We have an integrator who flies technology tests for a single space customer, and they need a re-entry capsule with an inflatable heat shield. It has to be 6 m across when inflated, and it goes up folded against the body under a cover. The upper stage spins it to 3 rpm and lets go; it has no steering of its own. It comes in from low Earth orbit nose first, opens a parachute, lands in the sea and must float until a ship arrives. The customer wants the hardware back. We'd build one a year. This is a premium product: a lost flight costs far more than a better part.

Keep the body under 2 m from nose to tail and the whole thing under 1,250 kg. Count on 6 g toward the tail at launch (it rides nose up) and 9 g in any other direction. The parachute opens with 32 kN, and never pulls evenly. The stage holds us with a clamp band on a 1650 mm lip, with a 1564 mm pilot bore and four push-off connectors outside it. The shield should be up within ten minutes, and one leak mustn't take all of it down. Range safety wants three independent inhibits on anything that fires or releases gas. Power is 28 V, for 24 hours on its own.

They want video of the shield's back all the way round, heat readings at the nose and temperatures in the shield. They also want a second copy of the data that can still be found at sea after 30 days if the capsule sinks. We have machining, sheet metal, welding, a sewing floor and a paint shop, and suppliers for castings, forgings, mouldings, wound composites, springs, gas fittings and electronics.

**Design reasoning**

**What the flight asks**

At 9 g, 1,100 kg gives 1,100 × 9 × 9.81 = 97 kN of drag, nearly all of it on the soft shield. Launch pulls everything toward the tail at 6 g. The parachute adds 32 kN at the aft end, which I let two attachments carry alone. After splashdown the shield is the float.

**Rings rather than one bag**

I stack inflated rings into a 70° cone, because each ring can hold its own gas. There are six rings of 380 mm section and a slim shoulder ring of 180 mm at the rim. Over blanket and seam tape that makes 2 × (2896 + 90 + 1.5 + 11 + 1.5) = 6,000 mm, before stitching.

Four fatter rings of about 570 mm would cover the same slope with fewer seams. They lose on gas. Seven rings hold about 7.6 m³, which takes 12 kg of nitrogen at 135 kPa in vacuum and 21 kg at 135 kPa over sea-level air. Four fat ones and the shoulder would hold about 11.1 m³ and need 30 kg.

The rings are silicone-coated PBO fabric braid with a liner, in one 2 mm wall. At the relief pressure of 0.16 MPa a straight tube would see 0.16 × 190 / 2 = 15 MPa; the inner side of the first ring sees 15% more, or 17 MPa. Our former takes 6 m, so each ring is two or four lengths, joined over 300 mm sleeves bonded inside.

**Getting 97 kN into the body**

Webbing carries the drag to pins on the forward segment. 32 fore straps run from eyes round the fifth ring to the nose, and 32 root loops hold the first ring. At 5.0 kN and 3.2 kN each they hold 32 × (5.0 sin 15.4° + 3.2 sin 41°) = 110 kN along the axis. Gluing the fore straps to the ring would be simpler, but then a bond would carry 5 kN; a sewn eye right round the ring doesn't ask that of it. 32 radial straps hold the stack from aft.

Each of these ends on a 10 mm hardened pin in a milled clevis welded to the shell. With 5 kN over a 38 mm strap, the pin bends at about 420 MPa, so plain stainless won't do; hardened 420 stainless yields above 600 MPa.

**The blanket**

Outside is 2 mm of silicon carbide cloth, then two 4 mm felts and a 1 mm gas barrier. Each layer has 18 gores. Seams step 35 mm inward and 5° round from layer to layer, so no seam runs along the one below it. The nose is a spun 12 mm aluminium dome with four heat flux gauges and a radiometer.

**Gas: two tanks lying down**

One sphere for 144 litres would be 674 mm across with 12 mm walls. Only 642 mm is free between the valve deck and the avionics deck. Two bought 72-litre tanks, 425 mm in diameter, lie side by side and hold 32 kg at 21 MPa.

Each sits in two routed cradles on silicone liners, between padded end stops. Two steel bands cross both tanks, and a die spring draws each end down with 6.5 mm × 346 N/mm = 2.2 kN. Launch asks for 2 × 46 × 6 × 9.81 / 4 = 1.4 kN.

From the tanks to the regulator the lines are 10 × 1.5 mm stainless tube, welded; the bore sees 61 MPa. One coil in each tank line lets the tank move. On a 4.8 mm valve seat, 21 MPa pushes with 380 N while the solenoid gives 60 N, so these valves are pressure-balanced. The ascent valve has a 10 mm seat but only 135 kPa, or 11 N.

A 1.6 mm restrictor limits a stuck regulator to 100 g/s, and the relief valve passes 110 g/s. Each main ring fills through its own check valve. Until deployment the rings breathe out through return valves and the open ascent valve, so trapped air can't swell the pack. Before filling, a latching shut-off valve closes in each return line; without it, one leak at the vent manifold would empty all six main rings. On its 6 mm seat, 160 kPa presses it shut with 0.16 × 28 = 4.5 N.

**A body made once a year**

Turned forgings would give clean segments, but most of each ring would go to swarf for a single body. I roll 6061-T6 plate into half cylinders, 12 mm thick forward and 8 mm behind, and weld them to rolled rings. Welding pulls them out of round, so the spigot seats, the separation face, its lip and the pilot bore are cut afterwards. The lip is 1650 mm across and the bore 1564 mm.

The aft housing is cut plate: ribs, walls and facets welded between a base and a deck. Panels and doors are 2 mm sheet, rolled to the shell.

**Parachute and its pull**

The main pack lies in a spun bay. A gas cartridge puts 10 kN on a 170 mm sabot and throws the pilot parachute, which pulls out the main pack. Fixing the risers to the deck would bend the deck. Instead each of four risers goes through a slot to a 16 mm pin, in lugs bolted to a rib. At 16 kN the hardened pin bends at 8,000 × (14.5 − 2) / 395 = 250 MPa, against the same 600 MPa, and each of three M8 bolts bears on the 8 mm rib at 83 MPa, where 6061-T6 yields at 240 MPa.

**The second copy of the data**

A foam float holds a recorder and beacon. A spring throws it outward through a port: 490 N falling to 160 N over 48 mm gives 15.6 J, about 7 m/s. I estimate that it needs 6 m/s to clear the rim. The latch pin carries 490 N sideways, and its actuator is rated to pull 445 N under 670 N. At a friction of 0.3 the piston's grip on the pin takes 150 N of that; friction in the pin's guide comes on top, so the release is to be tested.

**Power, leads and hoses**

Two 28 V, 60 Ah batteries feed loads of about 110 W: 3,360 / 110 = 30.5 hours. Each firing and valve circuit has three inhibits in series: relays set only by the upper stage, an arm relay from the flight computer, and the sequencer's switch. The opening coils of the ascent valve and the six shut-off valves are the exception. The ground crew drives them through the umbilical, from a supply with three separate hand switches in series.

Leads gather round the avionics deck and pass the decks through four grommeted 70 mm holes in each. Hoses to the rings end on unions in the shell. Six camera pods stand 60° apart on the housing, with four antennas, since the blanket blocks radio.

**Assembly and service**

The forward segment gets its valve deck and nose first. Rings, straps and blanket follow, then the mid segment, avionics, aft cylinder, ejector and housing. Parachutes and recorder go in near the end. The mortar's cartridge comes last, through a side window; then the battery and arming plugs. A battery, 296 × 130 mm over its feet, passes the 350 × 140 mm doorways if it is tilted a few degrees to clear the separation ring.

**Check against the brief**

- 6 m across: met, 6,000 mm over the tapes and about 6,004 mm over the stitching.
- Folded under a cover: missed so far; eight lacing eyes and two cord cutters for its hem are drawn, the cover isn't. It must be cut to the folded pack once that is settled.
- Under 2 m long: met, 1,800 mm to the deck and about 1,806 mm over the risers.
- Under 1,250 kg: 1,100 kg at entry by estimate; the launch cover comes on top, and the whole is to be weighed.
- 6 g and 9 g: met by calculation for the tank bands at 6 g, and for the strap pins at 9 g with even drag. Uneven drag, the sewn joints and the other mounts are to be tested.
- 32 kN on two risers: met at pins and bolts; the ribs and welds are to be tested.
- Clamp band, pilot bore and four connectors: met in size. The connectors' flanges start 22 mm outside the lip, so the room for the stage's band is to be tested.
- 3 rpm and nose first without steering: not shown. The centre of mass and the inertia, folded and inflated, must be worked out, and so must the tilt at separation, since all four connectors push on one side.
- Inflated in ten minutes: about five by estimate, to be tested.
- One leak: met for a leak in a ring once the rings are full, since the inner five don't feed one another. The shoulder fills from the sixth, so a leak there can take both. Met for a leak at the vent manifold or the ascent valve: every main ring opens toward them through its return valve, so all six could empty, but the six shut-off valves, one in each return line, are closed before filling. One lead shuts these and the ascent valve, so a break in it would still leave every main ring open: the ascent valve must get its own closing lead and switch. Flight with a ring lost, and a leak during filling, are to be tested.
- Three inhibits: they stand in series on every firing circuit and tank valve, but the flight computer commands two of them, so one fault there can defeat both: missed. The sequencer must judge by its own clock and sensors and take no command from the flight computer, at the cost of a bigger board; their independence is then to be tested. Met on the opening coils of the ascent and shut-off valves: they have no supply once the umbilical is off, and until then three separate hand switches stand in series in their ground supply, where a single one would be two short.
- 24 hours: met, 30.5 hours.
- Floating: the sixth ring alone displaces 1.9 m³ against 1.1 t; that the rings stay tight through entry and splashdown is to be tested.
- Nose heat: met in layout. Video all the way round: six cameras, whose view is to be tested.
- Temperatures in the shield: missed so far; leads run to the blanket's hem, but the thermocouples aren't placed yet. They must be sewn in between the blanket's layers; how many and where has to be settled with the customer.
- Recorder found after 30 days: its 1.2 mA takes 1.44 Ah for 50 days; to be tested, as is its throw.
- Premium cost: not costed.

Three more weak spots remain. The folded shape isn't settled: the body is 1,360 mm across and the separation connectors' brackets reach 880 mm from the axis, so it can't use a slimmer bay, and the pack needs a folding test. The blanket's heat resistance needs testing. There is one mortar with one cartridge, and no second way to open the parachute. The breech must take a second cartridge on its own firing circuit, and has to be worked out for both going off at once.

The launch cover and the changes asked for above to the sequencer, the ascent valve's lead, the thermocouples and the mortar aren't in the model that follows; all must be made before release.

design.py (build123d, millimetres) builds the pieces and their assembly, and ends with product, the parts list, where each made piece names the folder of its shop programs. Its other words: bodies: what moves as one, the first standing still; joins: how the copies of a body hold; joints: a tree, each at 0 in the pose drawn; stops: copies that meet at the end of a range; springs: their two ends; cables: drawn only; order: each copy with the way it comes from, and how far; show: about six seconds of the product at work; spins: how it spins; yearly: how many are made in a year; spec: the ratings, loads, sizes and flows of such a product; drives: what moves each axis; balances: it walks, flies, swims or balances. Part 1 of 5:

FILE: design.py
"""Z runs aft from the nose; +x is the mortar's side."""

import math
from typing import NamedTuple

from build123d import *


def sin(a):
    return math.sin(math.radians(a))


def cos(a):
    return math.cos(math.radians(a))


def tan(a):
    return math.tan(math.radians(a))


def spaced(count, first=0):
    return [first + 360 / count * k for k in range(count)]


# ---------------------------------------------------------------- sizes: shield
CONE = 20  # slope of the 70 degree cone
NOSE_R = 1700
CLOTH_T, FELT_T, BARRIER_T = 2, 4, 1  # two plies of silicon carbide, a carbon and an aerogel felt, PTFE laminate
BLANKET_T = CLOTH_T + 2 * FELT_T + BARRIER_T
GORES, FIRST_SEAM = 18, -67.5
NOSE_SEAM, CLOTH_HEM, BARRIER_HEM = 585, 22, 50  # the hems pass the crest of the sixth torus
SEAM_STEP, SEAM_STAGGER, GORE_START = 35, 5, 15  # each ply's seams lie so many mm inward and degrees round from those of the ply over it
QUILT, DIAMONDS, PLEATS, PLEAT_L = (7, 24), 3, 7, 95  # half diamonds across and along a gore's cone; diamonds and pleats on its shoulder
TAPE_W, TAPE_T, TAPE_SHORT, TAPE_LAP, STITCH_ROW = 30, 1.5, 12, 100, 9  # a row of stitches lies so far either side of each seam
TAB_W, TAB_L, TAB_LAP, TAB_T = 130, 130, 30, 2
TORUS_R, SHOULDER_R, BRAID_T = 190, 90, 2  # braid, cords, silicone and liner are one wall
FLATS = 40  # the former leaves 40 flats round the braid, 0.6 deep
FIRST_TORUS = 815
TORUS_ARCS = [(0, 180)] * 4 + [(90, 90), (45, 90), (45, 90)]
SLEEVE_L = 300  # a gas-tight sleeve is bonded inside each splice, and carries its 15 kN at 0.1 MPa
STRAPS, WEB_W, WEB_T = 32, 45, 1.5
# the windward straps take the drag from the fifth torus to the nose; each ends in a sewn eye right round that torus, whose legs carry 2.5 kN each
FORE_W, FORE_EYE_W, FORE_SPLICE = 38, 50, (130, 170)  # past the fourth torus the eye's tail is sewn to its own leg, and then to the strap
ANCHORS, ANCHOR_Z, ANCHOR_BEND, ANCHOR_LAP, ANCHOR_PLATE = 16, 197, 6, 60, (38, 30, 3)  # tabs that hold the blanket to the body
CHEVRON_STEM, CHEVRON_FORK, CHEVRON_RUN, CHEVRON_SPREAD = 60, 300, 310, 135
CHEVRON_WRAP, CHEVRON_SAG = 50, 3  # one tip is sewn to a fore eye, the other to a plain loop round the fifth torus
EYE_TURN, EYE_LAP = 15, 60
PIN_D, PIN_PLAY, PIN_TAIL, ROOT_PIN, NOSE_PIN = 10, 0.1, 2.5, (648, 258), (648, 165)
PINS = {10: (15, 3, 8, 16, 1), 16: (22, 4, 12, 23, 1.3)}  # a pin's head, across and high; its DIN 6799 clip's groove, outside and thickness
CLEVIS_W, CLEVIS_L, CLEVIS_H, CLEVIS_BACK, CLEVIS_GAP, CLEVIS_CORNER = 56, 30, 42, 12, 46, 5.5  # welded on all round
NECK_D, NECK_HOLE, NUT_AF, NUT_FLANGE, NUT_H = 22, 23, 30, 36, 10  # M22 x 1.5 on ports, bulkhead unions and cutters
PORT_FLANGE, PORT_LAND, PORT_LIP, PORT_H, PORT_FLATS, NECK_RELIEF = 44, 34, 4, 20, (19, 7), (19.7, 3)  # the braid is clamped between the port's flange and its nut
# for each torus: azimuth, and degrees round the section from outboard
PORTS = [[(149, 67.5)], [(59, 130.5)], [(149, 130.5)], [(47, 130.5)], [(159, 148.5)], [(58, 148.5), (91, 22.5)], [(94, 130.5)]]
JUMPER_LOOP, JUMPER_SIDES, JUMPER_UNDER = 380, (88, 200), 10  # the hoses from the sixth torus to the shoulder make a hairpin in the valley under the blanket
# the slack of four fill hoses, by the torus that each serves: along the cone, aft of the tori's centre line, and azimuth
HOSE_SLACK = {1: [(150, 220, 44), (620, 240, 35), (790, 270, 44), (920, 255, 44), (870, 225, 39), (640, 215, 41), (400, 225, 46), (250, 300, 52)],
              3: [(90, 290, 47), (380, 260, 32), (680, 225, 30), (920, 225, 36), (1130, 245, 40), (1070, 300, 44)],
              4: [(370, 225, 161), (720, 225, 170), (1040, 235, 166)],
              5: [(90, 330, 52), (330, 295, 30), (690, 225, 28), (1050, 225, 35), (1570, 225, 43), (1530, 225, 51), (1640, 270, 56)]}

TORUS_PITCH = 2 * (TORUS_R + WEB_T)
STRAP_PITCH = 360 / STRAPS
SKIN = TORUS_R + WEB_T + BLANKET_T  # from the tori's centre line to the hot face
NOSE_EDGE = (NOSE_R * sin(CONE), NOSE_R * (1 - cos(CONE)))
FIRST_TORUS_Z = NOSE_EDGE[1] + (FIRST_TORUS + SKIN * sin(CONE) - NOSE_EDGE[0]) * tan(CONE) + SKIN * cos(CONE)
SHOULDER_SPAN = TORUS_R + WEB_T + SHOULDER_R
SHOULDER_LEAN = math.degrees(math.asin((TORUS_R - SHOULDER_R) / SHOULDER_SPAN))
SHOULDER_RUN = SHOULDER_SPAN * cos(SHOULDER_LEAN)
CONE_ROOT = (NOSE_EDGE[0] - FIRST_TORUS - SKIN * sin(CONE)) / cos(CONE)
CONE_RUN = 5 * TORUS_PITCH + SHOULDER_RUN - CONE_ROOT

# ---------------------------------------------------------------- sizes: forward segment
FWD_R, FWD_T, FWD_Z, FWD_SEAM = 620, 12, (150, 755), STRAP_PITCH / 4
DOME_T, DOME_CORNER, DOME_RIM, DOME_SCREW_Z = 12, 32, 200, 180
SEAT_STOCK, SEAT_PLAY, LEAD_IN = 1.5, 0.2, 1.5  # both sides of the nose's and the aft housing's spigots are cut round after welding or spinning
DOME_SEAT = FWD_R - FWD_T + SEAT_STOCK
DOME_R, DOME_SKIRT = NOSE_R - BLANKET_T, DOME_SEAT - SEAT_PLAY
GAUGE_D, GAUGE_HOLE, GAUGE_EYE, GAUGE_FLANGE, GAUGE_SCREW, GAUGE_TILT = 24.6, 25, 26, 48, 18, 15
LEDGE_R, LEDGE_Z = 570, (220, 240)
FLANGE_Z, FLANGE_BOLT_R = 770, 590
DOWEL_D, DOWEL_L, DOWEL_AT = 8, 24, (45, 180)  # two in each flange joint, which fit one way only
VALVE_DECK_R, VALVE_DECK_T, VALVE_DECK_BOLT_R, DECK_NOTCH = 595, 20, 585, (140, 450)
VALVE_DECK_Z = LEDGE_Z[0] - VALVE_DECK_T
WAYS, WAY_R, WAY_D = spaced(4, 5 * STRAP_PITCH), 530, 70  # where hoses and harness pass the decks
HOSE_Z, HOSE_PITCH, UNION_HEAD, UNION_L = 670, 6, 8, 26
HEM_Z, LACING_EYES, HEM_CORD = 720, 8, 22  # the launch cover's hem cord runs through eight eyes and two cutters, so far off the shell
TANK_D, TANK_L, TANK_T, TANK_X, TANK_Z, TANK_BOSS = 425, 760, 12, 227.5, 450, 410
LINER_T, LINER_SQUEEZED = 3, 2.7  # solid silicone round each tank: it grips the tank, and gives 0.03 at 6 g
SEAT_R = TANK_D / 2 + LINER_SQUEEZED
CRADLE_Y, CRADLE_T, CRADLE_TOP, CRADLE_SCREWS = 150, 25, 360, (-400, -60, 60, 400)
CRADLE_L = 860
STOP_X, STOP_TOP, STOP_SCREWS = (70, 260), (232, 170), (140, 235)  # a stop under each end of each tank, from the middle of that end's dome
PAD_T, PAD_SQUEEZE, PAD_ARC = 6, 0.4, (18, 50)
TANK_END = (TANK_L - TANK_D) / 2
BAND_W, BAND_T, BAND_END, BAND_X = 25, 2, 275, TANK_X + SEAT_R
DRAW_BLOCK, DRAW_LAP, DRAW_DEPTH = (20, BAND_W, 60), 25, 26  # on each end of a band; a screw draws it down to the deck, in line with the band
DRAW_SPRING, DRAW_FITTED, DRAW_WASHER = (25, 12.5, 38), 31.5, (20, 10.5, 2)  # each leg pulls 2.2 kN, and 3.1 kN once the filled tank has swollen by 2; 6 g asks for 1.4 kN
LINE_D, LINE_T, LINE_BEND, LINE_GAP, SOCKET, SOCKET_D = 10, 1.5, 30, 30, 10, 10.1
COIL_R, COIL_PITCH, COIL_AT, COIL_GRIP = 42, 14, 145, 25  # one turn in each tank line: 90 MPa for each mm that the tank moves, and its first mode lies over 100 Hz
FEED_D, FEED_T, FEED_SOCKET_D, GALLERY_D, FILL_BORE = 25, 2.5, 25.5, 20, 10  # the low-pressure side fills the rings in about five minutes
BLOCK = 50  # height and width of the valve bodies
LINE_Z = VALVE_DECK_Z - BLOCK / 2
HEADER_L, HEADER_INLET, HEADER_TAP = 140, 25, -40
VALVE_L, VALVE_LIFT, VALVE_SEAT, VALVE_BORE, SEAT_WALL = 60, 3, 9, 4.8, 2.7
REGULATOR_L, MANIFOLD_L, OUTLETS, TAPS, BLOCK_SCREW = 70, 180, (-50, 0, 50), (-25, 25), 17
# Until deployment each ring breathes out through a tee, a return valve, an open shut-off valve, the vent manifold and the open ascent valve; so does any gas that leaks in.
VENT_MANIFOLD_L, RETURNS, VENT_SCREW_Y, CHECK_L, TEE_H, TEE_BRANCH = 140, (-45, 0, 45), 22, 52, 18, 28
SHUTOFF_L, SHUTOFF_DROP, SHUTOFF_BORE = 50, 32, 6  # closed before filling, so that a leak at the vent manifold can't empty the rings
GAS_THREAD, GAS_PITCH, GAS_DEPTH, GAS_BORE = 14, 1.5, 14, 7
SPOT_D, SPOT_DEPTH = 24, 1  # seal faces to ISO 9974-1
RESTRICTOR, RELIEF_THREAD, RELIEF_BORE = 1.6, 26, 20  # a regulator that sticks open passes 100 g/s, and the relief valve 110 g/s
ADAPTOR_L, RING_VALVE_H, FILL_VALVE_H = 30, 40, 50
HEADER_Y = -TANK_BOSS + BLOCK / 2
ISOLATION_Y = HEADER_Y + BLOCK / 2 + LINE_GAP + VALVE_L / 2
VALVE_Y = ISOLATION_Y + LINE_GAP + VALVE_L
REGULATOR_Y = VALVE_Y + VALVE_L / 2 + LINE_GAP + REGULATOR_L / 2
MANIFOLD_Y = REGULATOR_Y + REGULATOR_L / 2 + LINE_GAP + MANIFOLD_L / 2
VENT_MANIFOLD_Y = MANIFOLD_Y + MANIFOLD_L / 2 + LINE_GAP + VENT_MANIFOLD_L / 2
ASCENT_Y = VENT_MANIFOLD_Y + VENT_MANIFOLD_L / 2 + LINE_GAP + VALVE_L / 2
SPILL_AT = (22.5, 202.5)  # where the parachute bay's drain and the ascent vent go overboard
VENT_X = HEADER_L / 2 + LINE_GAP + VALVE_L / 2
FILL_AT = (590, 244)  # the tanks are charged through a door, from the avionics deck

# ---------------------------------------------------------------- sizes: mid segment and separation ring
BODY_R, BODY_T = 680, 8
MID_Z, JOINT_Z, JOINT_BOLT_R = (862, 1125), 1140, 702
DOOR_AT, DOOR_Z, DOOR_SIZE, COVER_T = 57, 985, (400, 190), 2
AVIONICS_R, AVIONICS_T, AVIONICS_BOLT_R = 660, 20, 642
AVIONICS_Z = MID_Z[0] + AVIONICS_T
RING_R, RING_T, RING_Z, RING_FOOT, RING_TOP = 816, 4, (1105, 1225), 1040, 1265
RING_SCREWS, RING_SCREW_Z = 160, 1122
BANDS, BAND_SPAN = {"Umbilical band": -130.5, "Plain band": -40.5, "Bracket band": 49.5}, 90  # the last quarter is trimmed to the adapter ring's girth
# the separation face, its wedge lip and its pilot bore are cut after welding; a hole in the face takes the stage's clocking pin
LIP, LIP_T, LIP_RAMP, RING_PILOT, RING_STOCK, RING_KEY_AT = 9, 8, 3, 782, 3, 0
SWITCH_AT, SWITCH_R, SWITCH_THREAD, SWITCH_PROUD, SWITCH_TAIL = (40, 140), 794, 12, 3, 58  # set by their lock nuts, so that the plungers stand proud of the face
CONNECTOR_AT, SHELF_Z = (58, 78, 102, 122), 1178  # separation connectors, each on a bracket
SHELF_SIZE, SHELF_T, SHELF_WALL, SHELF_BACK, SHELF_TIP, SHELF_OUT, SHELF_LEAD, SHELF_SCREWS = (56, 76, 64), 8, 5, 4, 12, 46, -8, (-28, 16)
OVAL_AT, OVAL_Z, OVAL_SIZE, OVAL_T, OVAL_PLUG = (-80, -50), 1180, (132, 80), 3, 24
BADGE_AT, BADGE_SIZE = -70, (76, 28)
UMBILICAL_WAY, UMBILICAL_D, LEAD_HOLE = 115, 20, 12
# name: radius, azimuth, depth, width, height, sockets; each passes through a door
UNITS = {"Battery": (440, 90, 200, 260, 130, 2), "Flight computer": (470, -8, 180, 180, 120, 15),
         "Data unit": (470, 30, 180, 180, 130, 16), "Video unit": (470, 210, 180, 180, 100, 9),
         "Beacon": (480, 128, 160, 120, 70, 5), "Fixed recorder": (480, 308, 160, 110, 80, 2),
         "Inertial unit": (0, 0, 110, 110, 90, 1)}
UNIT_FOOT, UNIT_FOOT_T, UNIT_SOCKET = 18, 6, 14
BOX_AT, BOX_SIZE, BOX_WALL, BOX_FLOOR, BOX_LID, BOX_CORNER = (470, 170), (172, 292, 54), 16, 10, 6, 14  # watertight: only the glands pass its walls
LID_CORD, LID_GROOVE, LID_LAND, LID_EDGE = 2, (2.7, 1.5), 4.5, 5.5  # the lid squeezes its O-ring by a quarter
BOARD_SIZE, BOARD_T, BOARD_SCREW, BOARD_LIFT = (110, 244), 1.6, (49, 98, 42), 8
TERMINALS, GLAND_D, GLAND_Z = [28 * k for k in range(-4, 5)], 12, 24  # nine a side

# ---------------------------------------------------------------- sizes: aft segment
FOOT_R, FOOT_T = (640, 720), 12
AFT_Z, AFT_SEAM = (JOINT_Z + FOOT_T, 1505), 15
PANELS, PANEL_Z, PANEL_SIZE, PANEL_WINDOW, EJECT_PORT = 12, 1328, (214, 156), (168, 118), 130
SKIRT_T, SKIRT_Z, SKIRT_FLOOR, SKIRT_SCREW_Z, SADDLE_Z = 12, 1448, 1447, 1465, 1427
BASE_HOLE_R, BASE_T = 530, 10
DECK_R, DECK_T, TILE_T, HEIGHT = 592, 15, 6, 1800
HOUSING_Z = (AFT_Z[1] + BASE_T, HEIGHT - TILE_T - DECK_T)
HOUSING_H = HOUSING_Z[1] - HOUSING_Z[0]
RIB_T, RIB_R, RIB_TAB = 8, (535, 672, 590), (570, 630)  # inner edge, outer edge below and above
WALL_R, WALL_T = 545, 6
WALL_HALF = (WALL_R - WALL_T) * tan(15) - RIB_T / 2 / cos(15)
PODS = spaced(6, 30)
FACET_R, FACET_T, FACET_LEAN = 630, 8, 14.5
POD_V, POD_WINDOW, POD_CORNER, POD_SCREWS = 169, (172, 146), 25, (103, 86)
TUB_SIZE, TUB_DEPTH, TUB_SLOT = (230, 192, 51), 45, (140, 26, 48)
POD_SIZE, POD_UP, POD_TILT, POD_BROW, POD_SCREW = (156, 96, 72), 20, 20, 20, (55, -12)
CAMERA_THREAD, SENSOR_THREAD, OPTIC_PITCH, SENSOR_X = 24, 20, 1.5, 56
ANTENNA, ANTENNA_H, ANTENNA_X, ANTENNA_Z, ANTENNA_SCREW = 122, 45, -50, 1592, 45
GROUND_PLATE, GROUND_T = 146, 2
BAY_RIB_X, BAY_COVER_Z = 40, 1655
PLUG_X, PLUG_Z, PLUG_FLANGE, PLUG_H, PLUG_SCREW = 92, 1565, 74, 60, 29
ANTENNA_BAYS = [(-60, 1), (-120, -1), (120, 1), (60, -1)]  # azimuth, hand
CHUTE_X, CHUTE_Z, CHUTE_R, CHUTE_T, CHUTE_FLANGE, CHUTE_CORNER = -100, 1336, (203, 322), 3, 355, 8
CHUTE_HOLE, CHUTE_SCREW_R, PACK_TOP, LID_R, LID_T, LID_HUB, TILE_GAP = 331, 343, 1770, 308, 4, 85, 6
CHUTE_DRAIN, DRAIN_BOSS, CHUTE_SCREW_COUNT, CORD_HOLE = 20, (30, 16), 18, 6
LASHINGS, LASHING_Z = (60, 120, 240, 300), 1764  # they lie in the lid's seams and pass through the bay's wall
# a riser lies in each seam of the deck, and its spliced eye goes down through a rounded slot to a pin; the pin's two lugs are bolted to an ear of a rib
RISERS, RISER_R, RISER_D, RISER_SEAM, RISER_SLOT, RISER_ROUND = spaced(4, 45), 490, 8, 12, (46, 22), 4
LUG_W, LUG_T, LUG_Z, LUG_GAP, LUG_PIN, LUG_PIN_Z, LUG_BOLTS = 50, 18, (-132, -3), 14, 16, -24, (-72, -94, -116)  # heights from the deck's underside
LUG_GRIP = 2 * LUG_T + RIB_T
EAR_R, EAR_Z, EAR_TIP, EAR_ROOT = 470, (-135, -52), 12, 40  # the wide roots keep the metal beside the welds under 100 MPa at 16 kN
BRIDLE_L = 40  # metres: the pilot chute flies 6.7 shield diameters behind, clear of the dead wake
MORTAR_AT, MORTAR_TILT, MORTAR_D, MORTAR_T, MORTAR_L = (277, 1510), 26, 180, 5, 272
MORTAR_HOLE, BREECH, BREECH_SPIGOT, SABOT_H = (413, 110), (200, 25), 10, 24
MORTAR_BORE = MORTAR_D - 2 * MORTAR_T
BREECH_SPIGOT_R = MORTAR_BORE / 2 - 0.15
MORTAR_LEAD_IN, BRIDLE_NOTCH, BLEED = (1.2, 3.3), (12, 10), (3, 45)  # the bleed lets out the air behind the sabot
CHEEK_T, CHEEK_SCREWS = 8, (-65, 0, 65)
BREAK_CORD = (25, 252)  # two cords from cheek to cheek hold the mortar's lid
UPLOOK = (-260, -380)
EJECT_RISE, EJECT_BACK, EJECT_STROKE = 22, 210, 48
BARREL_D, BARREL_CUP, BARREL_BORE, BARREL_L, BARREL_BASE, BARREL_SCREW_R, BARREL_VENT = 102, 92, 62, 140, 16, 38, (10, 30)
PISTON_AT, PISTON_H, PISTON_SPIGOT = 66, 30, (45, 4)
# 490 N cocked and 160 N at the stop: the recorder leaves at 7 m/s, and clears the shield's rim
SPRING_D, SPRING_WIRE, SPRING_SEAT, SPRING_FREE, SPRING_COILS = 56, 5, 3, 125, 6
ROD_D, ROD_THREAD, BUFFER_D, BUFFER_L = 12, (10, 20), 20, 15
ROD_L = PISTON_AT - PISTON_SPIGOT[1] + BUFFER_L + EJECT_STROKE
LATCH_D, LATCH_HOLE, LATCH_BITE, LATCH_PULL, LATCH_SIZE = 8, 8.5, 7, 9, (40, 40, 100)
LATCH_AT = PISTON_AT + (PISTON_H - LATCH_HOLE + LATCH_D) / 2
# the bracket is a gusseted frame: its foot is screwed to the foot ring, and its roof to a pad on the shell above the port
BRACKET_W, BRACKET_T, BRACKET_BEND, BRACKET_X, BRACKET_SCREW = 150, 6, 10, -666, (-655, 45)
ROOF_Z, ROOF_END, ROOF_PAD, ROOF_SCREW = 1424, -662, (-632, 64, 12), (-648, 16)
GUSSET_T, GUSSET_Y, GUSSET_TIP = 4, 66, 8
RECORDER_D, RECORDER_BASE, RECORDER_NOSE = 92.6, 38, 72  # the foam is a push fit in the barrel's cup, which holds it until it is thrown
# the board lies at the widest line, over the waterline, with the cell and a keel under it and the aerial upright in the nose; the foam is at least 8 thick all round
RECORDER_ROOM, RECORDER_WELL, NOSE_ROOM, AERIAL_ROOM, RECORDER_BOARD = (70, 5), (52, 27), 9, (9, 56), 66
KEEL_T, AERIAL_H = 3, 50
CARRIER_BORE, CARRIER_H = 58, RECORDER_ROOM[1] + NOSE_ROOM  # the ring that the board lies in is the spigot between base and nose
CONTACT_Y, CONTACT_D, CONTACT_L, CONTACT_KEY = -16, 8, 8, 4  # the data lead parts here; the piston's block keys the recorder
BUSH_Y, BUSH_D, BUSH_BORE = -18, 8, 5  # the data lead slides through it
CELL_AT, CELL_PEGS = (-18.9, 0), (10.43, 27.38)  # the cell holder's first pin and its two pegs


# ---------------------------------------------------------------- places
def polar(r, a, z):
    return Vector(r * cos(a), r * sin(a), z)


def turned(a):
    return Rot(0, 0, a)


FLIP = Rot(180, 0, 0)


def facing(at, way, x=None):
    return Location(Plane(origin=at, z_dir=way, x_dir=x))


def radial(r, a, z):
    """On a wall round the axis: z outward, y aft."""
    return facing(polar(r, a, z), polar(1, a, 0), polar(1, a + 90, 0))


def bolt_circle(r, z, count, first=0):
    return [Pos(polar(r, a, z)) for a in spaced(count, first)]


def corners(x, y, z=0):
    return [Pos(i * x, j * y, z) for i in (-1, 1) for j in (-1, 1)]


def on_wall(r, a, z, spots):
    """Places on a round wall, each so many mm round and up from a and z."""
    return [radial(r, a + math.degrees(u / r), z + v) for u, v in spots]


def border(x, y, across, up):
    """A row of screws along each edge of a rectangle, with none twice."""
    rows = [(x * (2 * k / (across - 1) - 1), v) for v in (-y, y) for k in range(across)]
    return rows + [(u, y * (2 * k / (up - 1) - 1)) for u in (-x, x) for k in range(1, up - 1)]


def on_cone(along, aft=0):
    """Radius and height of a point along the tori's centre line from the first torus, and aft of that line."""
    return FIRST_TORUS + along * cos(CONE) - aft * sin(CONE), FIRST_TORUS_Z + along * sin(CONE) + aft * cos(CONE)


def meridian(r, z, heading, hand=1):
    """In the half plane through +x: x along the heading, y to its left (or right), z across."""
    return facing((r, 0, z), (0, -hand, 0), (cos(heading), 0, sin(heading)))


def lifted(places, by):
    return [p * Pos(0, 0, by) for p in places]


TORI = [(*on_cone(k * TORUS_PITCH), TORUS_R) for k in range(6)]
TORI += [(*on_cone(5 * TORUS_PITCH + SHOULDER_RUN, SHOULDER_R - TORUS_R), SHOULDER_R)]
ROOT_LINE, RADIAL_LINE, NOSE_LINE = (spaced(STRAPS, k * STRAP_PITCH) for k in (0, 0.5, 0.75))
ANCHOR_LINE, CHEVRON_LINE = spaced(ANCHORS, 1.25 * STRAP_PITCH), spaced(STRAPS, 0.25 * STRAP_PITCH)
EYE_AFT = TORUS_R + 2 * WEB_T + PIN_D / 2
EYE_BACK = (FIRST_TORUS - EYE_AFT * sin(CONE) - ROOT_PIN[0]) / cos(CONE)
AFT_PIN = on_cone(-EYE_BACK, EYE_AFT)
ROOT_SPAN = math.dist(ROOT_PIN, TORI[0][:2])
NOSE_CENTRE = Pos(0, 0, NOSE_R)
GAUGES = [NOSE_CENTRE * turned(a) * Rot(0, tilt, 0) for a, tilt in [(0, 0), *((a, GAUGE_TILT) for a in spaced(4))]]
GAUGE_SEAT = -(DOME_R - DOME_T) + 0.2
FACET = radial(FACET_R, 0, HOUSING_Z[0] + FACET_T * sin(FACET_LEAN)) * Rot(-FACET_LEAN, 0, 0)
FACET_L = (HOUSING_H - FACET_T * sin(FACET_LEAN)) / cos(FACET_LEAN)
TUB = FACET * Pos(0, POD_V, -FACET_T)
POD = TUB * Pos(0, POD_UP, -TUB_DEPTH)
POD_FACE = Pos(0, POD_SIZE[1] / 2 - POD_BROW, POD_SIZE[2]) * Rot(POD_TILT, 0, 0)
CAMERA_SEAT = POD_FACE * Pos(0, -31, 0)
SENSOR_SEATS = [POD_FACE * Pos(x, -21, 0) for x in (-SENSOR_X, SENSOR_X)]
MORTAR = Pos(MORTAR_AT[0], 0, MORTAR_AT[1]) * Rot(0, MORTAR_TILT, 0)
EJECTOR = Pos(-BODY_R, 0, PANEL_Z) * Rot(0, EJECT_RISE - 90, 0) * Pos(0, 0, -EJECT_BACK)
BOX = turned(BOX_AT[1]) * Pos(BOX_AT[0], 0, AVIONICS_Z)
BOARD = BOX * Pos(0, 0, BOX_FLOOR + BOARD_LIFT)
DECK_TOP = HEIGHT - TILE_T
HEADER, MANIFOLD, REGULATOR, VENT_MANIFOLD, ASCENT_VALVE = (Pos(0, y, LINE_Z) for y in (HEADER_Y, MANIFOLD_Y, REGULATOR_Y, VENT_MANIFOLD_Y, ASCENT_Y))
VALVES = [Pos(0, VALVE_Y, LINE_Z), HEADER * Pos(VENT_X, 0, 0) * turned(-90), Pos(0, ISOLATION_Y, LINE_Z)]  # gas, tank vent and isolation, on the tanks' side of the regulator
FILL = turned(FILL_AT[1]) * Pos(FILL_AT[0], 0, AVIONICS_Z)
LUGS = [turned(a) * Pos(RISER_R, 0, HOUSING_Z[1]) for a in RISERS]
SEAM_AT = [math.degrees(math.atan2(lug.position.Y, lug.position.X - CHUTE_X)) % 360 for lug in LUGS]  # from the bay's middle
SEAM_LINES = [Pos(CHUTE_X, 0, 0) * turned(a) for a in SEAM_AT]
STOPS = [Pos(x, end * TANK_END, LEDGE_Z[0]) * turned(90 * end) * meridian(0, 0, 0) for x in (-TANK_X, TANK_X) for end in (-1, 1)]
SWITCHES = [Pos(polar(SWITCH_R, a, RING_TOP - LIP_T)) for a in SWITCH_AT]
SHELVES = [radial(RING_R, a, SHELF_Z) for a in CONNECTOR_AT]
SHELF_SEAT = facing((0, SHELF_SIZE[1] / 2, SHELF_OUT), (0, 1, 0))


def unit_places(name):
    r, a = UNITS[name][:2]
    return [turned(a + k) * Pos(r, 0, AVIONICS_Z) for k in ((0, 180) if name == "Battery" else (0,))]


def unit_feet(depth, width):
    return corners(depth / 2 - 15, width / 2 + UNIT_FOOT / 2)


def unit_sockets(name):
    _, _, depth, width, _, count = UNITS[name]
    row = min(count, 8 if width > 150 else 5)
    return [facing((-depth / 2, 21 * (k % row - (row - 1) / 2), 35 + 25 * (k // row)), (-1, 0, 0)) for k in range(count)]


def port_seats(k):
    """The middle of a flat of torus k, z pointing out of the braid."""
    ring, _, r = TORI[k]
    flat = r * cos(180 / FLATS)
    return [turned(a) * facing((ring + flat * cos(way), 0, flat * sin(way)), (cos(way), 0, sin(way)), (0, 1, 0)) for a, way in PORTS[k]]


def bay_place(a, hand, x, z, r=WALL_R):
    return radial(r, a, z) * Pos(hand * x, 0, 0)


HOSE_HOLES = [radial(FWD_R, a + k * HOSE_PITCH, HOSE_Z) for a in WAYS for k in (-1, 0, 1)]
HEM_HOLES = [radial(FWD_R, a - 45, HEM_Z) for a in WAYS]  # vent, cutter, thermocouples, cutter
SPILL_HOLES = [radial(FWD_R, a, HEM_Z) for a in SPILL_AT]
EYES = [radial(FWD_R, a, HEM_Z) for a in spaced(LACING_EYES, WAYS[0] - 180 / LACING_EYES)]
LEAD_WAYS = [UMBILICAL_WAY + side + 3 * k for side in (180, 0) for k in range(-2, 3)]
LEAD_HOLES = [radial(BODY_R, a, OVAL_Z + 10) for a in LEAD_WAYS]
SHELF_HOLES = [shelf * Pos(0, SHELF_LEAD, SHELF_BACK) for shelf in SHELVES]
FLANGE_DOWELS, JOINT_DOWELS = ([Pos(polar(r, a, z)) for a in DOWEL_AT] for r, z in ((FLANGE_BOLT_R, FLANGE_Z), (JOINT_BOLT_R, JOINT_Z)))
CLEVISES = [radial(FWD_R, a, z) for line, z in ((ROOT_LINE, ROOT_PIN[1]), (RADIAL_LINE, AFT_PIN[1]), (NOSE_LINE, NOSE_PIN[1])) for a in line]
CLEVIS_PIN = Pos(-CLEVIS_W / 2, 0, ROOT_PIN[0] - FWD_R) * Rot(0, 90, 0)

# Screw places: on the face under the head, z toward the driver.
DOME_HOLES = [radial(FWD_R, a, DOME_SCREW_Z) for a in ANCHOR_LINE]
DOME_SCREWS = lifted(DOME_HOLES, WEB_T + ANCHOR_PLATE[2])
GAUGE_SCREWS = [g * Pos(0, y, GAUGE_SEAT + 6) for g in GAUGES for y in (-GAUGE_SCREW, GAUGE_SCREW)]
VALVE_DECK_SCREWS = [p * FLIP for p in bolt_circle(VALVE_DECK_BOLT_R, VALVE_DECK_Z, 12, 15)]
CRADLE_SCREWS_AT = [Pos(x, y, VALVE_DECK_Z) * FLIP for y in (-CRADLE_Y, CRADLE_Y) for x in CRADLE_SCREWS]
STOP_SCREWS_AT = [Pos(*tuple((stop * Pos(x, 0, 0)).position)[:2], VALVE_DECK_Z) * FLIP for stop in STOPS for x in STOP_SCREWS]
BAND_FEET = corners(BAND_X + BAND_T / 2, CRADLE_Y, VALVE_DECK_Z)
BAND_SCREWS = [foot * FLIP * Pos(0, 0, DRAW_FITTED + DRAW_WASHER[2]) for foot in BAND_FEET]
MANIFOLD_SCREW_Y = MANIFOLD_L / 2 - 18
BLOCK_ROWS = [HEADER * Pos(0, 14, 0), *VALVES, REGULATOR, *(MANIFOLD * Pos(0, y, 0) for y in (-MANIFOLD_SCREW_Y, MANIFOLD_SCREW_Y))]
BLOCK_ROWS += [ASCENT_VALVE, *(VENT_MANIFOLD * Pos(0, y, 0) for y in (-VENT_SCREW_Y, VENT_SCREW_Y))]
BLOCK_SCREWS = [row * Pos(x, 0, LEDGE_Z[0] - LINE_Z) for row in BLOCK_ROWS for x in (-BLOCK_SCREW, BLOCK_SCREW)]
FLANGE_SCREWS = bolt_circle(FLANGE_BOLT_R, FLANGE_Z + 12, 16, STRAP_PITCH)
AVIONICS_SCREWS = bolt_circle(AVIONICS_BOLT_R, AVIONICS_Z, 12, 15)
UNIT_SCREWS = [p * f * Pos(0, 0, UNIT_FOOT_T) for name, u in UNITS.items() for p in unit_places(name) for f in unit_feet(*u[2:4])]
BOX_LID_SCREWS = [Pos(x, y, BOX_SIZE[2] + BOX_LID) for x, y in border(BOX_SIZE[0] / 2 - LID_EDGE, BOX_SIZE[1] / 2 - LID_EDGE, 4, 6)]
BOARD_POSTS = [post for y in BOARD_SCREW[1:] for post in corners(BOARD_SCREW[0], y)]
BOX_FEET = lifted(unit_feet(*BOX_SIZE[:2]), UNIT_FOOT_T)
GLANDS = [facing((side * BOX_SIZE[0] / 2, y, GLAND_Z), (side, 0, 0)) for side in (-1, 1) for y in TERMINALS]
DOOR_SPOTS = border(DOOR_SIZE[0] / 2 - 12, DOOR_SIZE[1] / 2 - 12, 7, 4)
DOOR_SCREWS = [p for a in (DOOR_AT, DOOR_AT + 180) for p in on_wall(BODY_R + COVER_T, a, DOOR_Z, DOOR_SPOTS)]
BAND_ROW = [radial(RING_R, a, RING_SCREW_Z) for a in spaced(RING_SCREWS, 180 / RING_SCREWS)]
OVAL_SPOTS = [(u, v) for u in (-24, 24) for v in (-31, 31)] + [(-57, 0), (57, 0)]
OVAL_SCREWS = [p for a in OVAL_AT for p in on_wall(RING_R + OVAL_T, a, OVAL_Z, OVAL_SPOTS)]
PLUG_SPOTS = [(-OVAL_PLUG, 0), (OVAL_PLUG, 0)]
UMBILICALS = [p for a in OVAL_AT for p in on_wall(RING_R + OVAL_T, a, OVAL_Z, PLUG_SPOTS)]
BADGE_SPOTS = border(BADGE_SIZE[0] / 2 - 6, BADGE_SIZE[1] / 2 - 6, 2, 2)
BADGE_SCREWS = on_wall(RING_R + COVER_T, BADGE_AT, OVAL_Z, BADGE_SPOTS)
SHELF_SPOTS = [Pos(0, y, SHELF_BACK) for y in SHELF_SCREWS]
SHELF_SCREWS_AT = [shelf * spot for shelf in SHELVES for spot in SHELF_SPOTS]
JOINT_SCREWS = bolt_circle(JOINT_BOLT_R, AFT_Z[0], 24, 7.5)
PANEL_SPOTS = border(PANEL_SIZE[0] / 2 - 11, PANEL_SIZE[1] / 2 - 11, 4, 3)
PANEL_SCREWS = [p for a in spaced(PANELS) for p in on_wall(BODY_R + COVER_T, a, PANEL_Z, PANEL_SPOTS)]
SKIRT_SCREWS = [radial(BODY_R, a, SKIRT_SCREW_Z) for a in spaced(32)]
SADDLE_SCREWS = [radial(BODY_R, a, SADDLE_Z) for a in PODS]
FRAME_SPOTS = [(u, v) for v in (-POD_SCREWS[1], POD_SCREWS[1]) for u in (-81, -27, 27, 81)]
FRAME_SPOTS += [(u, v) for u in (-POD_SCREWS[0], POD_SCREWS[0]) for v in (-57, 0, 57)]
FRAME_SCREWS = [turned(a) * FACET * Pos(u, POD_V + v, 0) for a in PODS for u, v in FRAME_SPOTS]
POD_FEET = [Pos(x, POD_SCREW[1], -TUB_SIZE[2]) * FLIP for x in (-POD_SCREW[0], POD_SCREW[0])]
ANTENNAS = [bay_place(a, hand, ANTENNA_X, ANTENNA_Z) for a, hand in ANTENNA_BAYS]
ANTENNA_SCREWS = [p * c * FLIP for p in ANTENNAS for c in corners(ANTENNA_SCREW, ANTENNA_SCREW, -WALL_T)]
TEST_PLUGS = [bay_place(a, hand, PLUG_X, PLUG_Z) for a, hand in ANTENNA_BAYS]
PLUG_SCREWS = [p * c for p in TEST_PLUGS for c in corners(PLUG_SCREW, PLUG_SCREW, PLUG_H)]
CHUTE_SCREWS = [Pos(CHUTE_X, 0, 0) * p for p in bolt_circle(CHUTE_SCREW_R, DECK_TOP + CHUTE_T, CHUTE_SCREW_COUNT, 180 / CHUTE_SCREW_COUNT)]
LUG_SIDES = [lug * turned(90 + 90 * math.copysign(1, -sin(2 * a))) for lug, a in zip(LUGS, RISERS)]  # y points away from the pod beside the rib
LUG_SPOTS = [facing((0, LUG_GRIP / 2, z), (0, 1, 0), (1, 0, 0)) for z in LUG_BOLTS]
LUG_SCREWS = [side * spot for side in LUG_SIDES for spot in LUG_SPOTS]
LUG_AXLE = facing((0, LUG_GRIP / 2, LUG_PIN_Z), (0, -1, 0), (0, 0, 1))
CHEEK_BOLTS = [facing((x, side * (BREECH[0] / 2 + CHEEK_T), -BREECH[1] / 2), (0, side, 0)) for side in (-1, 1) for x in CHEEK_SCREWS]
BARREL_SCREWS = [p * FLIP for p in bolt_circle(BARREL_SCREW_R, -BRACKET_T, 4, 45)]
LATCH = Pos(BARREL_D / 2 + 0.5 + LATCH_SIZE[0] / 2, 0, 0)
LATCH_SCREWS = [LATCH * Pos(0, y, -BRACKET_T) * FLIP for y in (-12, 12)]
BRACKET_SCREWS = [Pos(BRACKET_SCREW[0], y, AFT_Z[0] + BRACKET_T) for y in (-BRACKET_SCREW[1], BRACKET_SCREW[1])]
ROOF_SCREWS = [Pos(ROOF_SCREW[0], y, ROOF_Z + BRACKET_T) for y in (-ROOF_SCREW[1], ROOF_SCREW[1])]


# ---------------------------------------------------------------- features
PITCH = {3: 0.5, 4: 0.7, 5: 0.8, 6: 1, 8: 1.25, 10: 1.5}
CLEARANCE = {3: 3.4, 4: 4.5, 5: 5.5, 6: 6.6, 8: 9, 10: 11}


class Holes(NamedTuple):
    """Like holes, each with its mouth at a place whose z points out of the metal."""
    places: list
    d: float
    depth: float
    pitch: float = 0
    blind: bool = False
    reamed: bool = False
    pointed: bool = False

    @property
    def drilled(self):
        return self.depth + 3 * self.pitch


def clear(places, size, depth):
    return Holes(places, CLEARANCE[size], depth)


def tapped(places, size, depth, blind=False, pitch=None):
    return Holes(places, size, depth, pitch or PITCH[size], blind)


def gas_way(places, d, depth):
    return Holes(places, d, depth, blind=True, pointed=True)


def gas_port(places, size=GAS_THREAD):
    return tapped(places, size, GAS_DEPTH, True, GAS_PITCH)._replace(pointed=True)


def dowel_holes(places, depth, over):
    return Holes(places, DOWEL_D + over, depth, reamed=True)


def drill(sets):
    """Drills and taps the part that is being built."""
    for h in sets:
        over = 0 if h.blind else 1
        with Locations(*lifted(h.places, 1)):
            Hole(h.d / 2, 1 + h.depth + over)
            if h.blind and h.pitch:
                Hole((h.d - h.pitch) / 2, 1 + h.drilled)
        if h.pointed:
            with Locations(*lifted(h.places, -h.drilled)):
                Cone(0, (h.d - h.pitch) / 2, (h.d - h.pitch) / 2 / tan(59), align=DOWN, mode=Mode.SUBTRACT)


def within(places, first, span=180):
    """Those places that lie on a half shell."""
    return [p for p in places if (math.degrees(math.atan2(p.position.Y, p.position.X)) - first) % 360 < span]


def strip_side(path, t, lift):
    """One side of a bent strip that starts along x: a number is a straight, a pair a bend's angle and inner radius."""
    at, heading, edges = Vector(0, lift), 0, []
    for step in path:
        if isinstance(step, tuple):
            angle, r = step
            r += t - lift if angle > 0 else lift
            centre = at + polar(r, heading + math.copysign(90, angle), 0)
            mid, end = (centre + (at - centre).rotate(Axis.Z, angle * k) for k in (0.5, 1))
            edges.append(Edge.make_three_point_arc(at, mid, end))
            heading += angle
        else:
            end = at + polar(step, heading, 0)
            edges.append(Edge.make_line(at, end))
        at = end
    return edges


def strip(path, t):
    under, over = (Wire(strip_side(path, t, lift)) for lift in (0, t))
    if under.is_closed:
        return Face(under, [over])
    return Face(Wire([*under.edges(), *over.edges(), *(Edge.make_line(under @ k, over @ k) for k in (0, 1))]))


def bent(path, t, width):
    with BuildPart() as part:
        extrude(strip(path, t), width / 2, dir=(0, 0, 1), both=True)
    return part.part


def revolved(section, first=0, span=360, holes=()):
    """A section of (radius, height) corners, turned about z."""
    with BuildPart() as part:
        with BuildSketch(Plane.XZ.rotated((0, 0, first))):
            Polygon(*section, align=None)
        revolve(axis=Axis.Z, revolution_arc=span)
        drill(holes)
    return part.part


def bar(r0, r1, z0, z1):
    return [(r0, z0), (r1, z0), (r1, z1), (r0, z1)]


def patch(r, t, a, z, size, corner, over=0):
    """A round-cornered patch of a wall whose outside is at r; its width is measured on the outside."""
    half = math.degrees(size[0] / 2 / r)
    with BuildPart() as part:
        add(revolved(bar(r - t - over, r + over, z - size[1] / 2, z + size[1] / 2), a - half, 2 * half))
        fillet([e for e in part.edges().filter_by(GeomType.LINE) if abs(e.tangent_at().Z) < 0.5], corner)
    return part.part


def plate(outline, t, holes=(), z=0):
    with BuildPart() as part:
        with BuildSketch(Plane.XY.offset(z)):
            add(outline)
        extrude(amount=t)
        drill(holes)
    return part.part


def flat_outline(*points):
    with BuildSketch() as sketch:
        Polygon(*points, align=None)
    return sketch.sketch


UP = (Align.CENTER, Align.CENTER, Align.MIN)
DOWN = (Align.CENTER, Align.CENTER, Align.MAX)


# ---------------------------------------------------------------- inflatable structure
def braid(ring, r, first, span, holes=()):
    with BuildPart() as tube:
        with BuildSketch(Plane.XZ.rotated((0, 0, first))), Locations((ring, 0)):
            RegularPolygon(r, FLATS)
            RegularPolygon(r - BRAID_T, FLATS, mode=Mode.SUBTRACT)
        revolve(axis=Axis.Z, revolution_arc=span)
        drill(holes)
    return tube.part


def make_torus(k, ported=True):
    """One length of a silicone-coated PBO braid with its liner."""
    ring, _, r = TORI[k]
    return braid(ring, r, *TORUS_ARCS[k], [Holes(port_seats(k), NECK_HOLE, 2 * BRAID_T)] if ported else [])


def sleeve_span(k):
    return round(math.degrees(SLEEVE_L / TORI[k][0]))


def make_splice_sleeve(k):
    ring, _, r = TORI[k]
    return braid(ring, r - BRAID_T, -sleeve_span(k) / 2, sleeve_span(k))


def belt(r1, r2, span):
    """A strap round two circles, from the middle of its fore run; the sewn splice lies flush"""
    lean = math.degrees(math.asin((r1 - r2) / span))
    run = span * cos(lean)
    return [run / 2, (180 - 2 * lean, r2), run, (180 + 2 * lean, r1), run / 2]


PAIR_LOOP = belt(TORUS_R, TORUS_R, TORUS_PITCH)
SHOULDER_LOOP = belt(TORUS_R, SHOULDER_R, SHOULDER_SPAN)
ROOT_LOOP = belt(PIN_D / 2, TORUS_R, ROOT_SPAN)
CHEVRON_START = 4 * TORUS_PITCH - CHEVRON_RUN
EYE_DROP = PIN_D / 2 * (1 + cos(EYE_TURN)) - (10 + WEB_T) * (1 - cos(EYE_TURN)) - 0.1
RADIAL_STRAP = [CHEVRON_START + CHEVRON_STEM + EYE_BACK, (180 + EYE_TURN, PIN_D / 2), EYE_DROP / sin(EYE_TURN), (-EYE_TURN, 10), EYE_LAP]
CHEVRON = [CHEVRON_RUN - CHEVRON_SAG, (-CHEVRON_WRAP, TORUS_R + WEB_T), 5]
FORE_SPAN = math.dist(NOSE_PIN, TORI[0][:2])
FORE_LEAN = math.degrees(math.asin((TORUS_R - PIN_D / 2) / FORE_SPAN))
FORE_KINK = CONE + FORE_LEAN - math.degrees(math.atan2(TORI[0][1] - NOSE_PIN[1], TORI[0][0] - NOSE_PIN[0]))
FORE_STRAP = [3 * TORUS_PITCH - FORE_SPLICE[0], (-FORE_KINK, TORUS_R), FORE_SPAN * cos(FORE_LEAN), (-180 - EYE_TURN, PIN_D / 2), EYE_DROP / sin(EYE_TURN), (EYE_TURN, 10), EYE_LAP]
# out along the tori, round the fifth, through the gap to the fourth and back along that one, which the doubled webbing dents
EYE_TUCK = TORUS_R - WEB_T - 0.1
FORE_EYE = [FORE_SPLICE[0] + TORUS_PITCH, (270, TORUS_R), (-90, EYE_TUCK), sum(FORE_SPLICE)]


def make_pair_loop():
    return bent(PAIR_LOOP, WEB_T, WEB_W)


def make_shoulder_loop():
    return bent(SHOULDER_LOOP, WEB_T, WEB_W)


def make_root_loop():
    return bent(ROOT_LOOP, WEB_T, WEB_W)


def make_radial_strap():
    return bent(RADIAL_STRAP, WEB_T, WEB_W)


def make_fore_strap():
    return bent(FORE_STRAP, WEB_T, FORE_W)


def make_fore_eye():
    return bent(FORE_EYE, WEB_T, FORE_EYE_W)


def make_chevron_loop():
    return revolved(bar(TORUS_R, TORUS_R + WEB_T, -WEB_W / 2, WEB_W / 2))


def chevron_outline(length):
    crotch = CHEVRON_FORK - (CHEVRON_SPREAD - WEB_W) * (CHEVRON_FORK - CHEVRON_STEM) / (CHEVRON_SPREAD - WEB_W / 2)
    leg = [(0, WEB_W / 2), (CHEVRON_STEM, WEB_W / 2), (CHEVRON_FORK, CHEVRON_SPREAD), (length, CHEVRON_SPREAD),
           (length, CHEVRON_SPREAD - WEB_W), (CHEVRON_FORK, CHEVRON_SPREAD - WEB_W)]
    return flat_outline(*((x, -y) for x, y in leg), (crotch, 0), *leg[::-1])


def make_chevron():
    with BuildPart() as chevron:
        add(bent(CHEVRON, WEB_T, 2 * CHEVRON_SPREAD + 10))
        extrude(Plane.XZ * chevron_outline(2 * CHEVRON_RUN), TORUS_R, both=True, mode=Mode.INTERSECT)
    return chevron.part


def clevis_holes():
    return [Holes([CLEVIS_PIN * FLIP], PIN_D, CLEVIS_W)]


def clevis_sketches():
    """The outside, whose back is hollowed to the shell, and the gap between the lugs."""
    with BuildSketch(Plane.XZ) as outside:
        with Locations((0, CLEVIS_H)):
            Rectangle(CLEVIS_W, CLEVIS_H + 2, align=(Align.CENTER, Align.MAX))
        with Locations((0, -FWD_R)):
            Circle(FWD_R, mode=Mode.SUBTRACT)
    with BuildSketch(Plane.XZ) as gap, Locations((0, CLEVIS_BACK)):
        RectangleRounded(CLEVIS_GAP, CLEVIS_H, CLEVIS_CORNER, align=(Align.CENTER, Align.MIN))
    return outside.sketch, gap.sketch


def make_clevis():
    with BuildPart() as clevis:
        outside, gap = clevis_sketches()
        extrude(outside, CLEVIS_L / 2, both=True)
        extrude(gap, CLEVIS_L / 2, both=True, mode=Mode.SUBTRACT)
        drill(clevis_holes())
    return clevis.part


PORT_BACK = -BRAID_T - PORT_LIP
PORT_SECTION = [(GAS_THREAD / 2, PORT_BACK), (PORT_FLANGE / 2 - 0.8, PORT_BACK), (PORT_FLANGE / 2, PORT_BACK + 0.8), (PORT_FLANGE / 2, -BRAID_T - 1.4), (PORT_LAND / 2, -BRAID_T),
                (NECK_RELIEF[0] / 2, -BRAID_T), *((r, NECK_RELIEF[1] - BRAID_T) for r in (NECK_RELIEF[0] / 2, NECK_D / 2)), (NECK_D / 2, PORT_H - 1), (NECK_D / 2 - 1, PORT_H), (GAS_THREAD / 2, PORT_H)]

def make_torus_port():
    """z = 0 is the outside of the braid; a spanner holds the flats while the nut and the fitting are tightened."""
    with BuildPart() as port:
        add(revolved(PORT_SECTION))
        with Locations(*((0, side * (PORT_FLATS[0] + NECK_D) / 2, PORT_H) for side in (-1, 1))):
            Box(NECK_D, NECK_D, PORT_FLATS[1], align=DOWN, mode=Mode.SUBTRACT)
    return port.part


def hexagon(across_flats, high, z=0):
    """Adds a hexagon to the part that is being built."""
    extrude(Pos(0, 0, z) * Face(Wire.make_polygon([polar(across_flats / 2 / cos(30), a, 0) for a in spaced(6)])), high, dir=(0, 0, 1))


def make_neck_nut():
    with BuildPart() as nut:
        Cylinder(NUT_FLANGE / 2, 2, align=UP)
        hexagon(NUT_AF, NUT_H)
        Hole(NECK_D / 2)
    return nut.part


# ---------------------------------------------------------------- thermal blanket
def blanket_path(depth, t, short=0):
    """A layer that lies so deep under the hot face: up the cone, round the shoulder and on to the sixth torus's crest."""
    under = WEB_T + BLANKET_T - depth - t
    return [CONE_RUN, (180 - 2 * SHOULDER_LEAN, SHOULDER_R + under), SHOULDER_RUN, (2 * SHOULDER_LEAN - CONE - short, TORUS_R + under)]


# from the cold side outward; name: depth under the hot face, thickness, hem
LAYERS = {"barrier": (CLOTH_T + 2 * FELT_T, BARRIER_T, BARRIER_HEM), "aerogel": (CLOTH_T + FELT_T, FELT_T, CLOTH_HEM),
          "felt": (CLOTH_T, FELT_T, CLOTH_HEM), "cloth": (0, CLOTH_T, CLOTH_HEM)}
NOSE_TAPE = (NOSE_SEAM - TAPE_W / 2, NOSE_SEAM + TAPE_W / 2)
TAPE_START = CONE_ROOT + (NOSE_TAPE[1] - NOSE_EDGE[0]) / cos(CONE)
CONE_TAPE, SHOULDER_TAPE = CONE_ROOT + CONE_RUN - TAPE_LAP - TAPE_START, [TAPE_LAP, *blanket_path(-TAPE_T, TAPE_T, TAPE_SHORT)[1:]]


def hot_face(r, depth=0):
    """The height of the cone so far out, and so deep under its hot face."""
    return NOSE_EDGE[1] + (r - NOSE_EDGE[0]) * tan(CONE) + depth / cos(CONE)


def plies_over(layer):
    return list(LAYERS)[::-1].index(layer)


def ring_seam(layer):
    return NOSE_SEAM - SEAM_STEP * plies_over(layer)


def first_seam(layer):
    return FIRST_SEAM + SEAM_STAGGER * plies_over(layer)


def gore_path(layer):
    """Where a gore starts on the nose, and its way from there to the hem."""
    depth, t, hem = LAYERS[layer]
    r = NOSE_R - depth
    return meridian(r * sin(GORE_START), NOSE_R - r * cos(GORE_START), GORE_START), [(CONE - GORE_START, r - t), *blanket_path(depth, t), hem]


def make_gore(layer):
    start, path = gore_path(layer)
    section = split(start * strip(path, LAYERS[layer][1]), Plane.YZ.offset(ring_seam(layer)))
    with BuildPart() as gore:
        revolve(turned(-180 / GORES) * section, Axis.Z, 360 / GORES)
    return gore.part


def gauge_eyes(layer):
    depth, t, _ = LAYERS[layer]
    return [place.position for place in lifted(GAUGES, depth + t / 2 - NOSE_R)]


def make_nose_layer(layer):
    depth, t, _ = LAYERS[layer]
    with BuildPart() as cap:
        with Locations(NOSE_CENTRE * Rot(0, -90, 0)):
            Sphere(NOSE_R - depth)
            Sphere(NOSE_R - depth - t, mode=Mode.SUBTRACT)
        Cylinder(ring_seam(layer), NOSE_R, mode=Mode.INTERSECT)
        with Locations(*gauge_eyes(layer)):
            Cylinder(GAUGE_EYE / 2, 40, mode=Mode.SUBTRACT)
    return cap.part


def make_nose_tape():
    return revolved([(r, hot_face(r)) for r in NOSE_TAPE] + [(r, hot_face(r, -TAPE_T)) for r in NOSE_TAPE[::-1]])


ANCHOR = [ANCHOR_Z - hot_face(FWD_R + WEB_T + ANCHOR_BEND, BLANKET_T + WEB_T + ANCHOR_BEND), (90 + CONE, ANCHOR_BEND), ANCHOR_LAP]


def make_blanket_anchor():
    """One leg is clamped to the shell, the other sewn to the back of the gas barrier."""
    with BuildPart() as tab:
        add(bent(ANCHOR, WEB_T, FORE_W))
        drill([clear([facing((ANCHOR_Z - DOME_SCREW_Z, WEB_T, 0), (0, 1, 0))], 6, WEB_T)])
    return tab.part


def make_anchor_plate():
    with BuildPart() as clamp:
        with BuildSketch():
            RectangleRounded(*ANCHOR_PLATE[:2], 4)
            Circle(CLEARANCE[6] / 2, mode=Mode.SUBTRACT)
        extrude(amount=ANCHOR_PLATE[2])
    return clamp.part


def make_cone_tape():
    with BuildPart() as tape:
        with BuildSketch():
            Rectangle(CONE_TAPE, TAPE_W, align=(Align.MIN, Align.CENTER))
        extrude(amount=TAPE_T)
    return tape.part


def make_shoulder_tape():
    return bent(SHOULDER_TAPE, TAPE_T, TAPE_W)


def make_edge_tab():
    with BuildPart() as tab:
        with BuildSketch():
            Polygon((-TAB_LAP, -TAB_W / 2), (0, -TAB_W / 2), (TAB_L - TAB_LAP, -12), (TAB_L - TAB_LAP, 12), (0, TAB_W / 2), (-TAB_LAP, TAB_W / 2), align=None)
            with Locations((TAB_L - TAB_LAP - 16, 0)):
                Circle(4, mode=Mode.SUBTRACT)
        extrude(amount=TAB_T)
    return tab.part


# ---------------------------------------------------------------- forward segment
def dome_holes():
    return [Holes(lifted(GAUGES, GAUGE_SEAT), GAUGE_HOLE, DOME_T + 1), tapped(lifted(GAUGE_SCREWS, -6), 4, DOME_T + 1),
            tapped(lifted(DOME_HOLES, DOME_SKIRT - FWD_R), 6, DOME_T)]


def dome_body(less):
    with BuildPart() as body:
        with Locations(NOSE_CENTRE * Rot(0, -90, 0)):
            Sphere(DOME_R - less)
        Cylinder(DOME_SKIRT + SEAT_STOCK - less, DOME_RIM + less, align=UP, mode=Mode.INTERSECT)
        fillet(body.faces().filter_by(GeomType.SPHERE).edges(), DOME_CORNER - less)
    return body.part


def make_nose_dome():
    with BuildPart() as dome:
        add(dome_body(0))
        add(dome_body(DOME_T), mode=Mode.SUBTRACT)
        Cylinder(DOME_SKIRT, DOME_RIM, align=UP, mode=Mode.INTERSECT)
        drill(dome_holes())
    return dome.part


def forward_shell_holes():
    half = lambda places: within(places, FWD_SEAM)
    return [tapped(half(EYES), 8, FWD_T), clear(half(DOME_HOLES), 6, FWD_T), Holes(half(HOSE_HOLES + HEM_HOLES + SPILL_HOLES), NECK_HOLE, FWD_T)]


def seated_wall(r, t, foot, mouth, floor):
    """A shell's section, with a spigot's seat and lead-in cut into it from its mouth to a floor."""
    seat, lead = r - t + SEAT_STOCK, math.copysign(LEAD_IN, floor - mouth)
    return [(r - t, foot), (r, foot), (r, mouth), (seat + LEAD_IN, mouth), (seat, mouth + lead), (seat, floor), (r - t, floor)]


def make_forward_shell():
    return revolved(seated_wall(FWD_R, FWD_T, *FWD_Z[::-1], DOME_RIM), FWD_SEAM, 180, forward_shell_holes())


WALL_IN = BODY_R - BODY_T
SKIRT_R = WALL_IN + SEAT_STOCK - SEAT_PLAY
SKIRT_BORE = SKIRT_R + SEAT_STOCK - SKIRT_T
RING_NECK = [(RING_R - 8, RING_Z[1]), (RING_R + 3, RING_Z[1]), (RING_R + 3, RING_Z[1] + 6), (RING_R, RING_Z[1] + 6)]
LIP_Z = RING_TOP - LIP_T
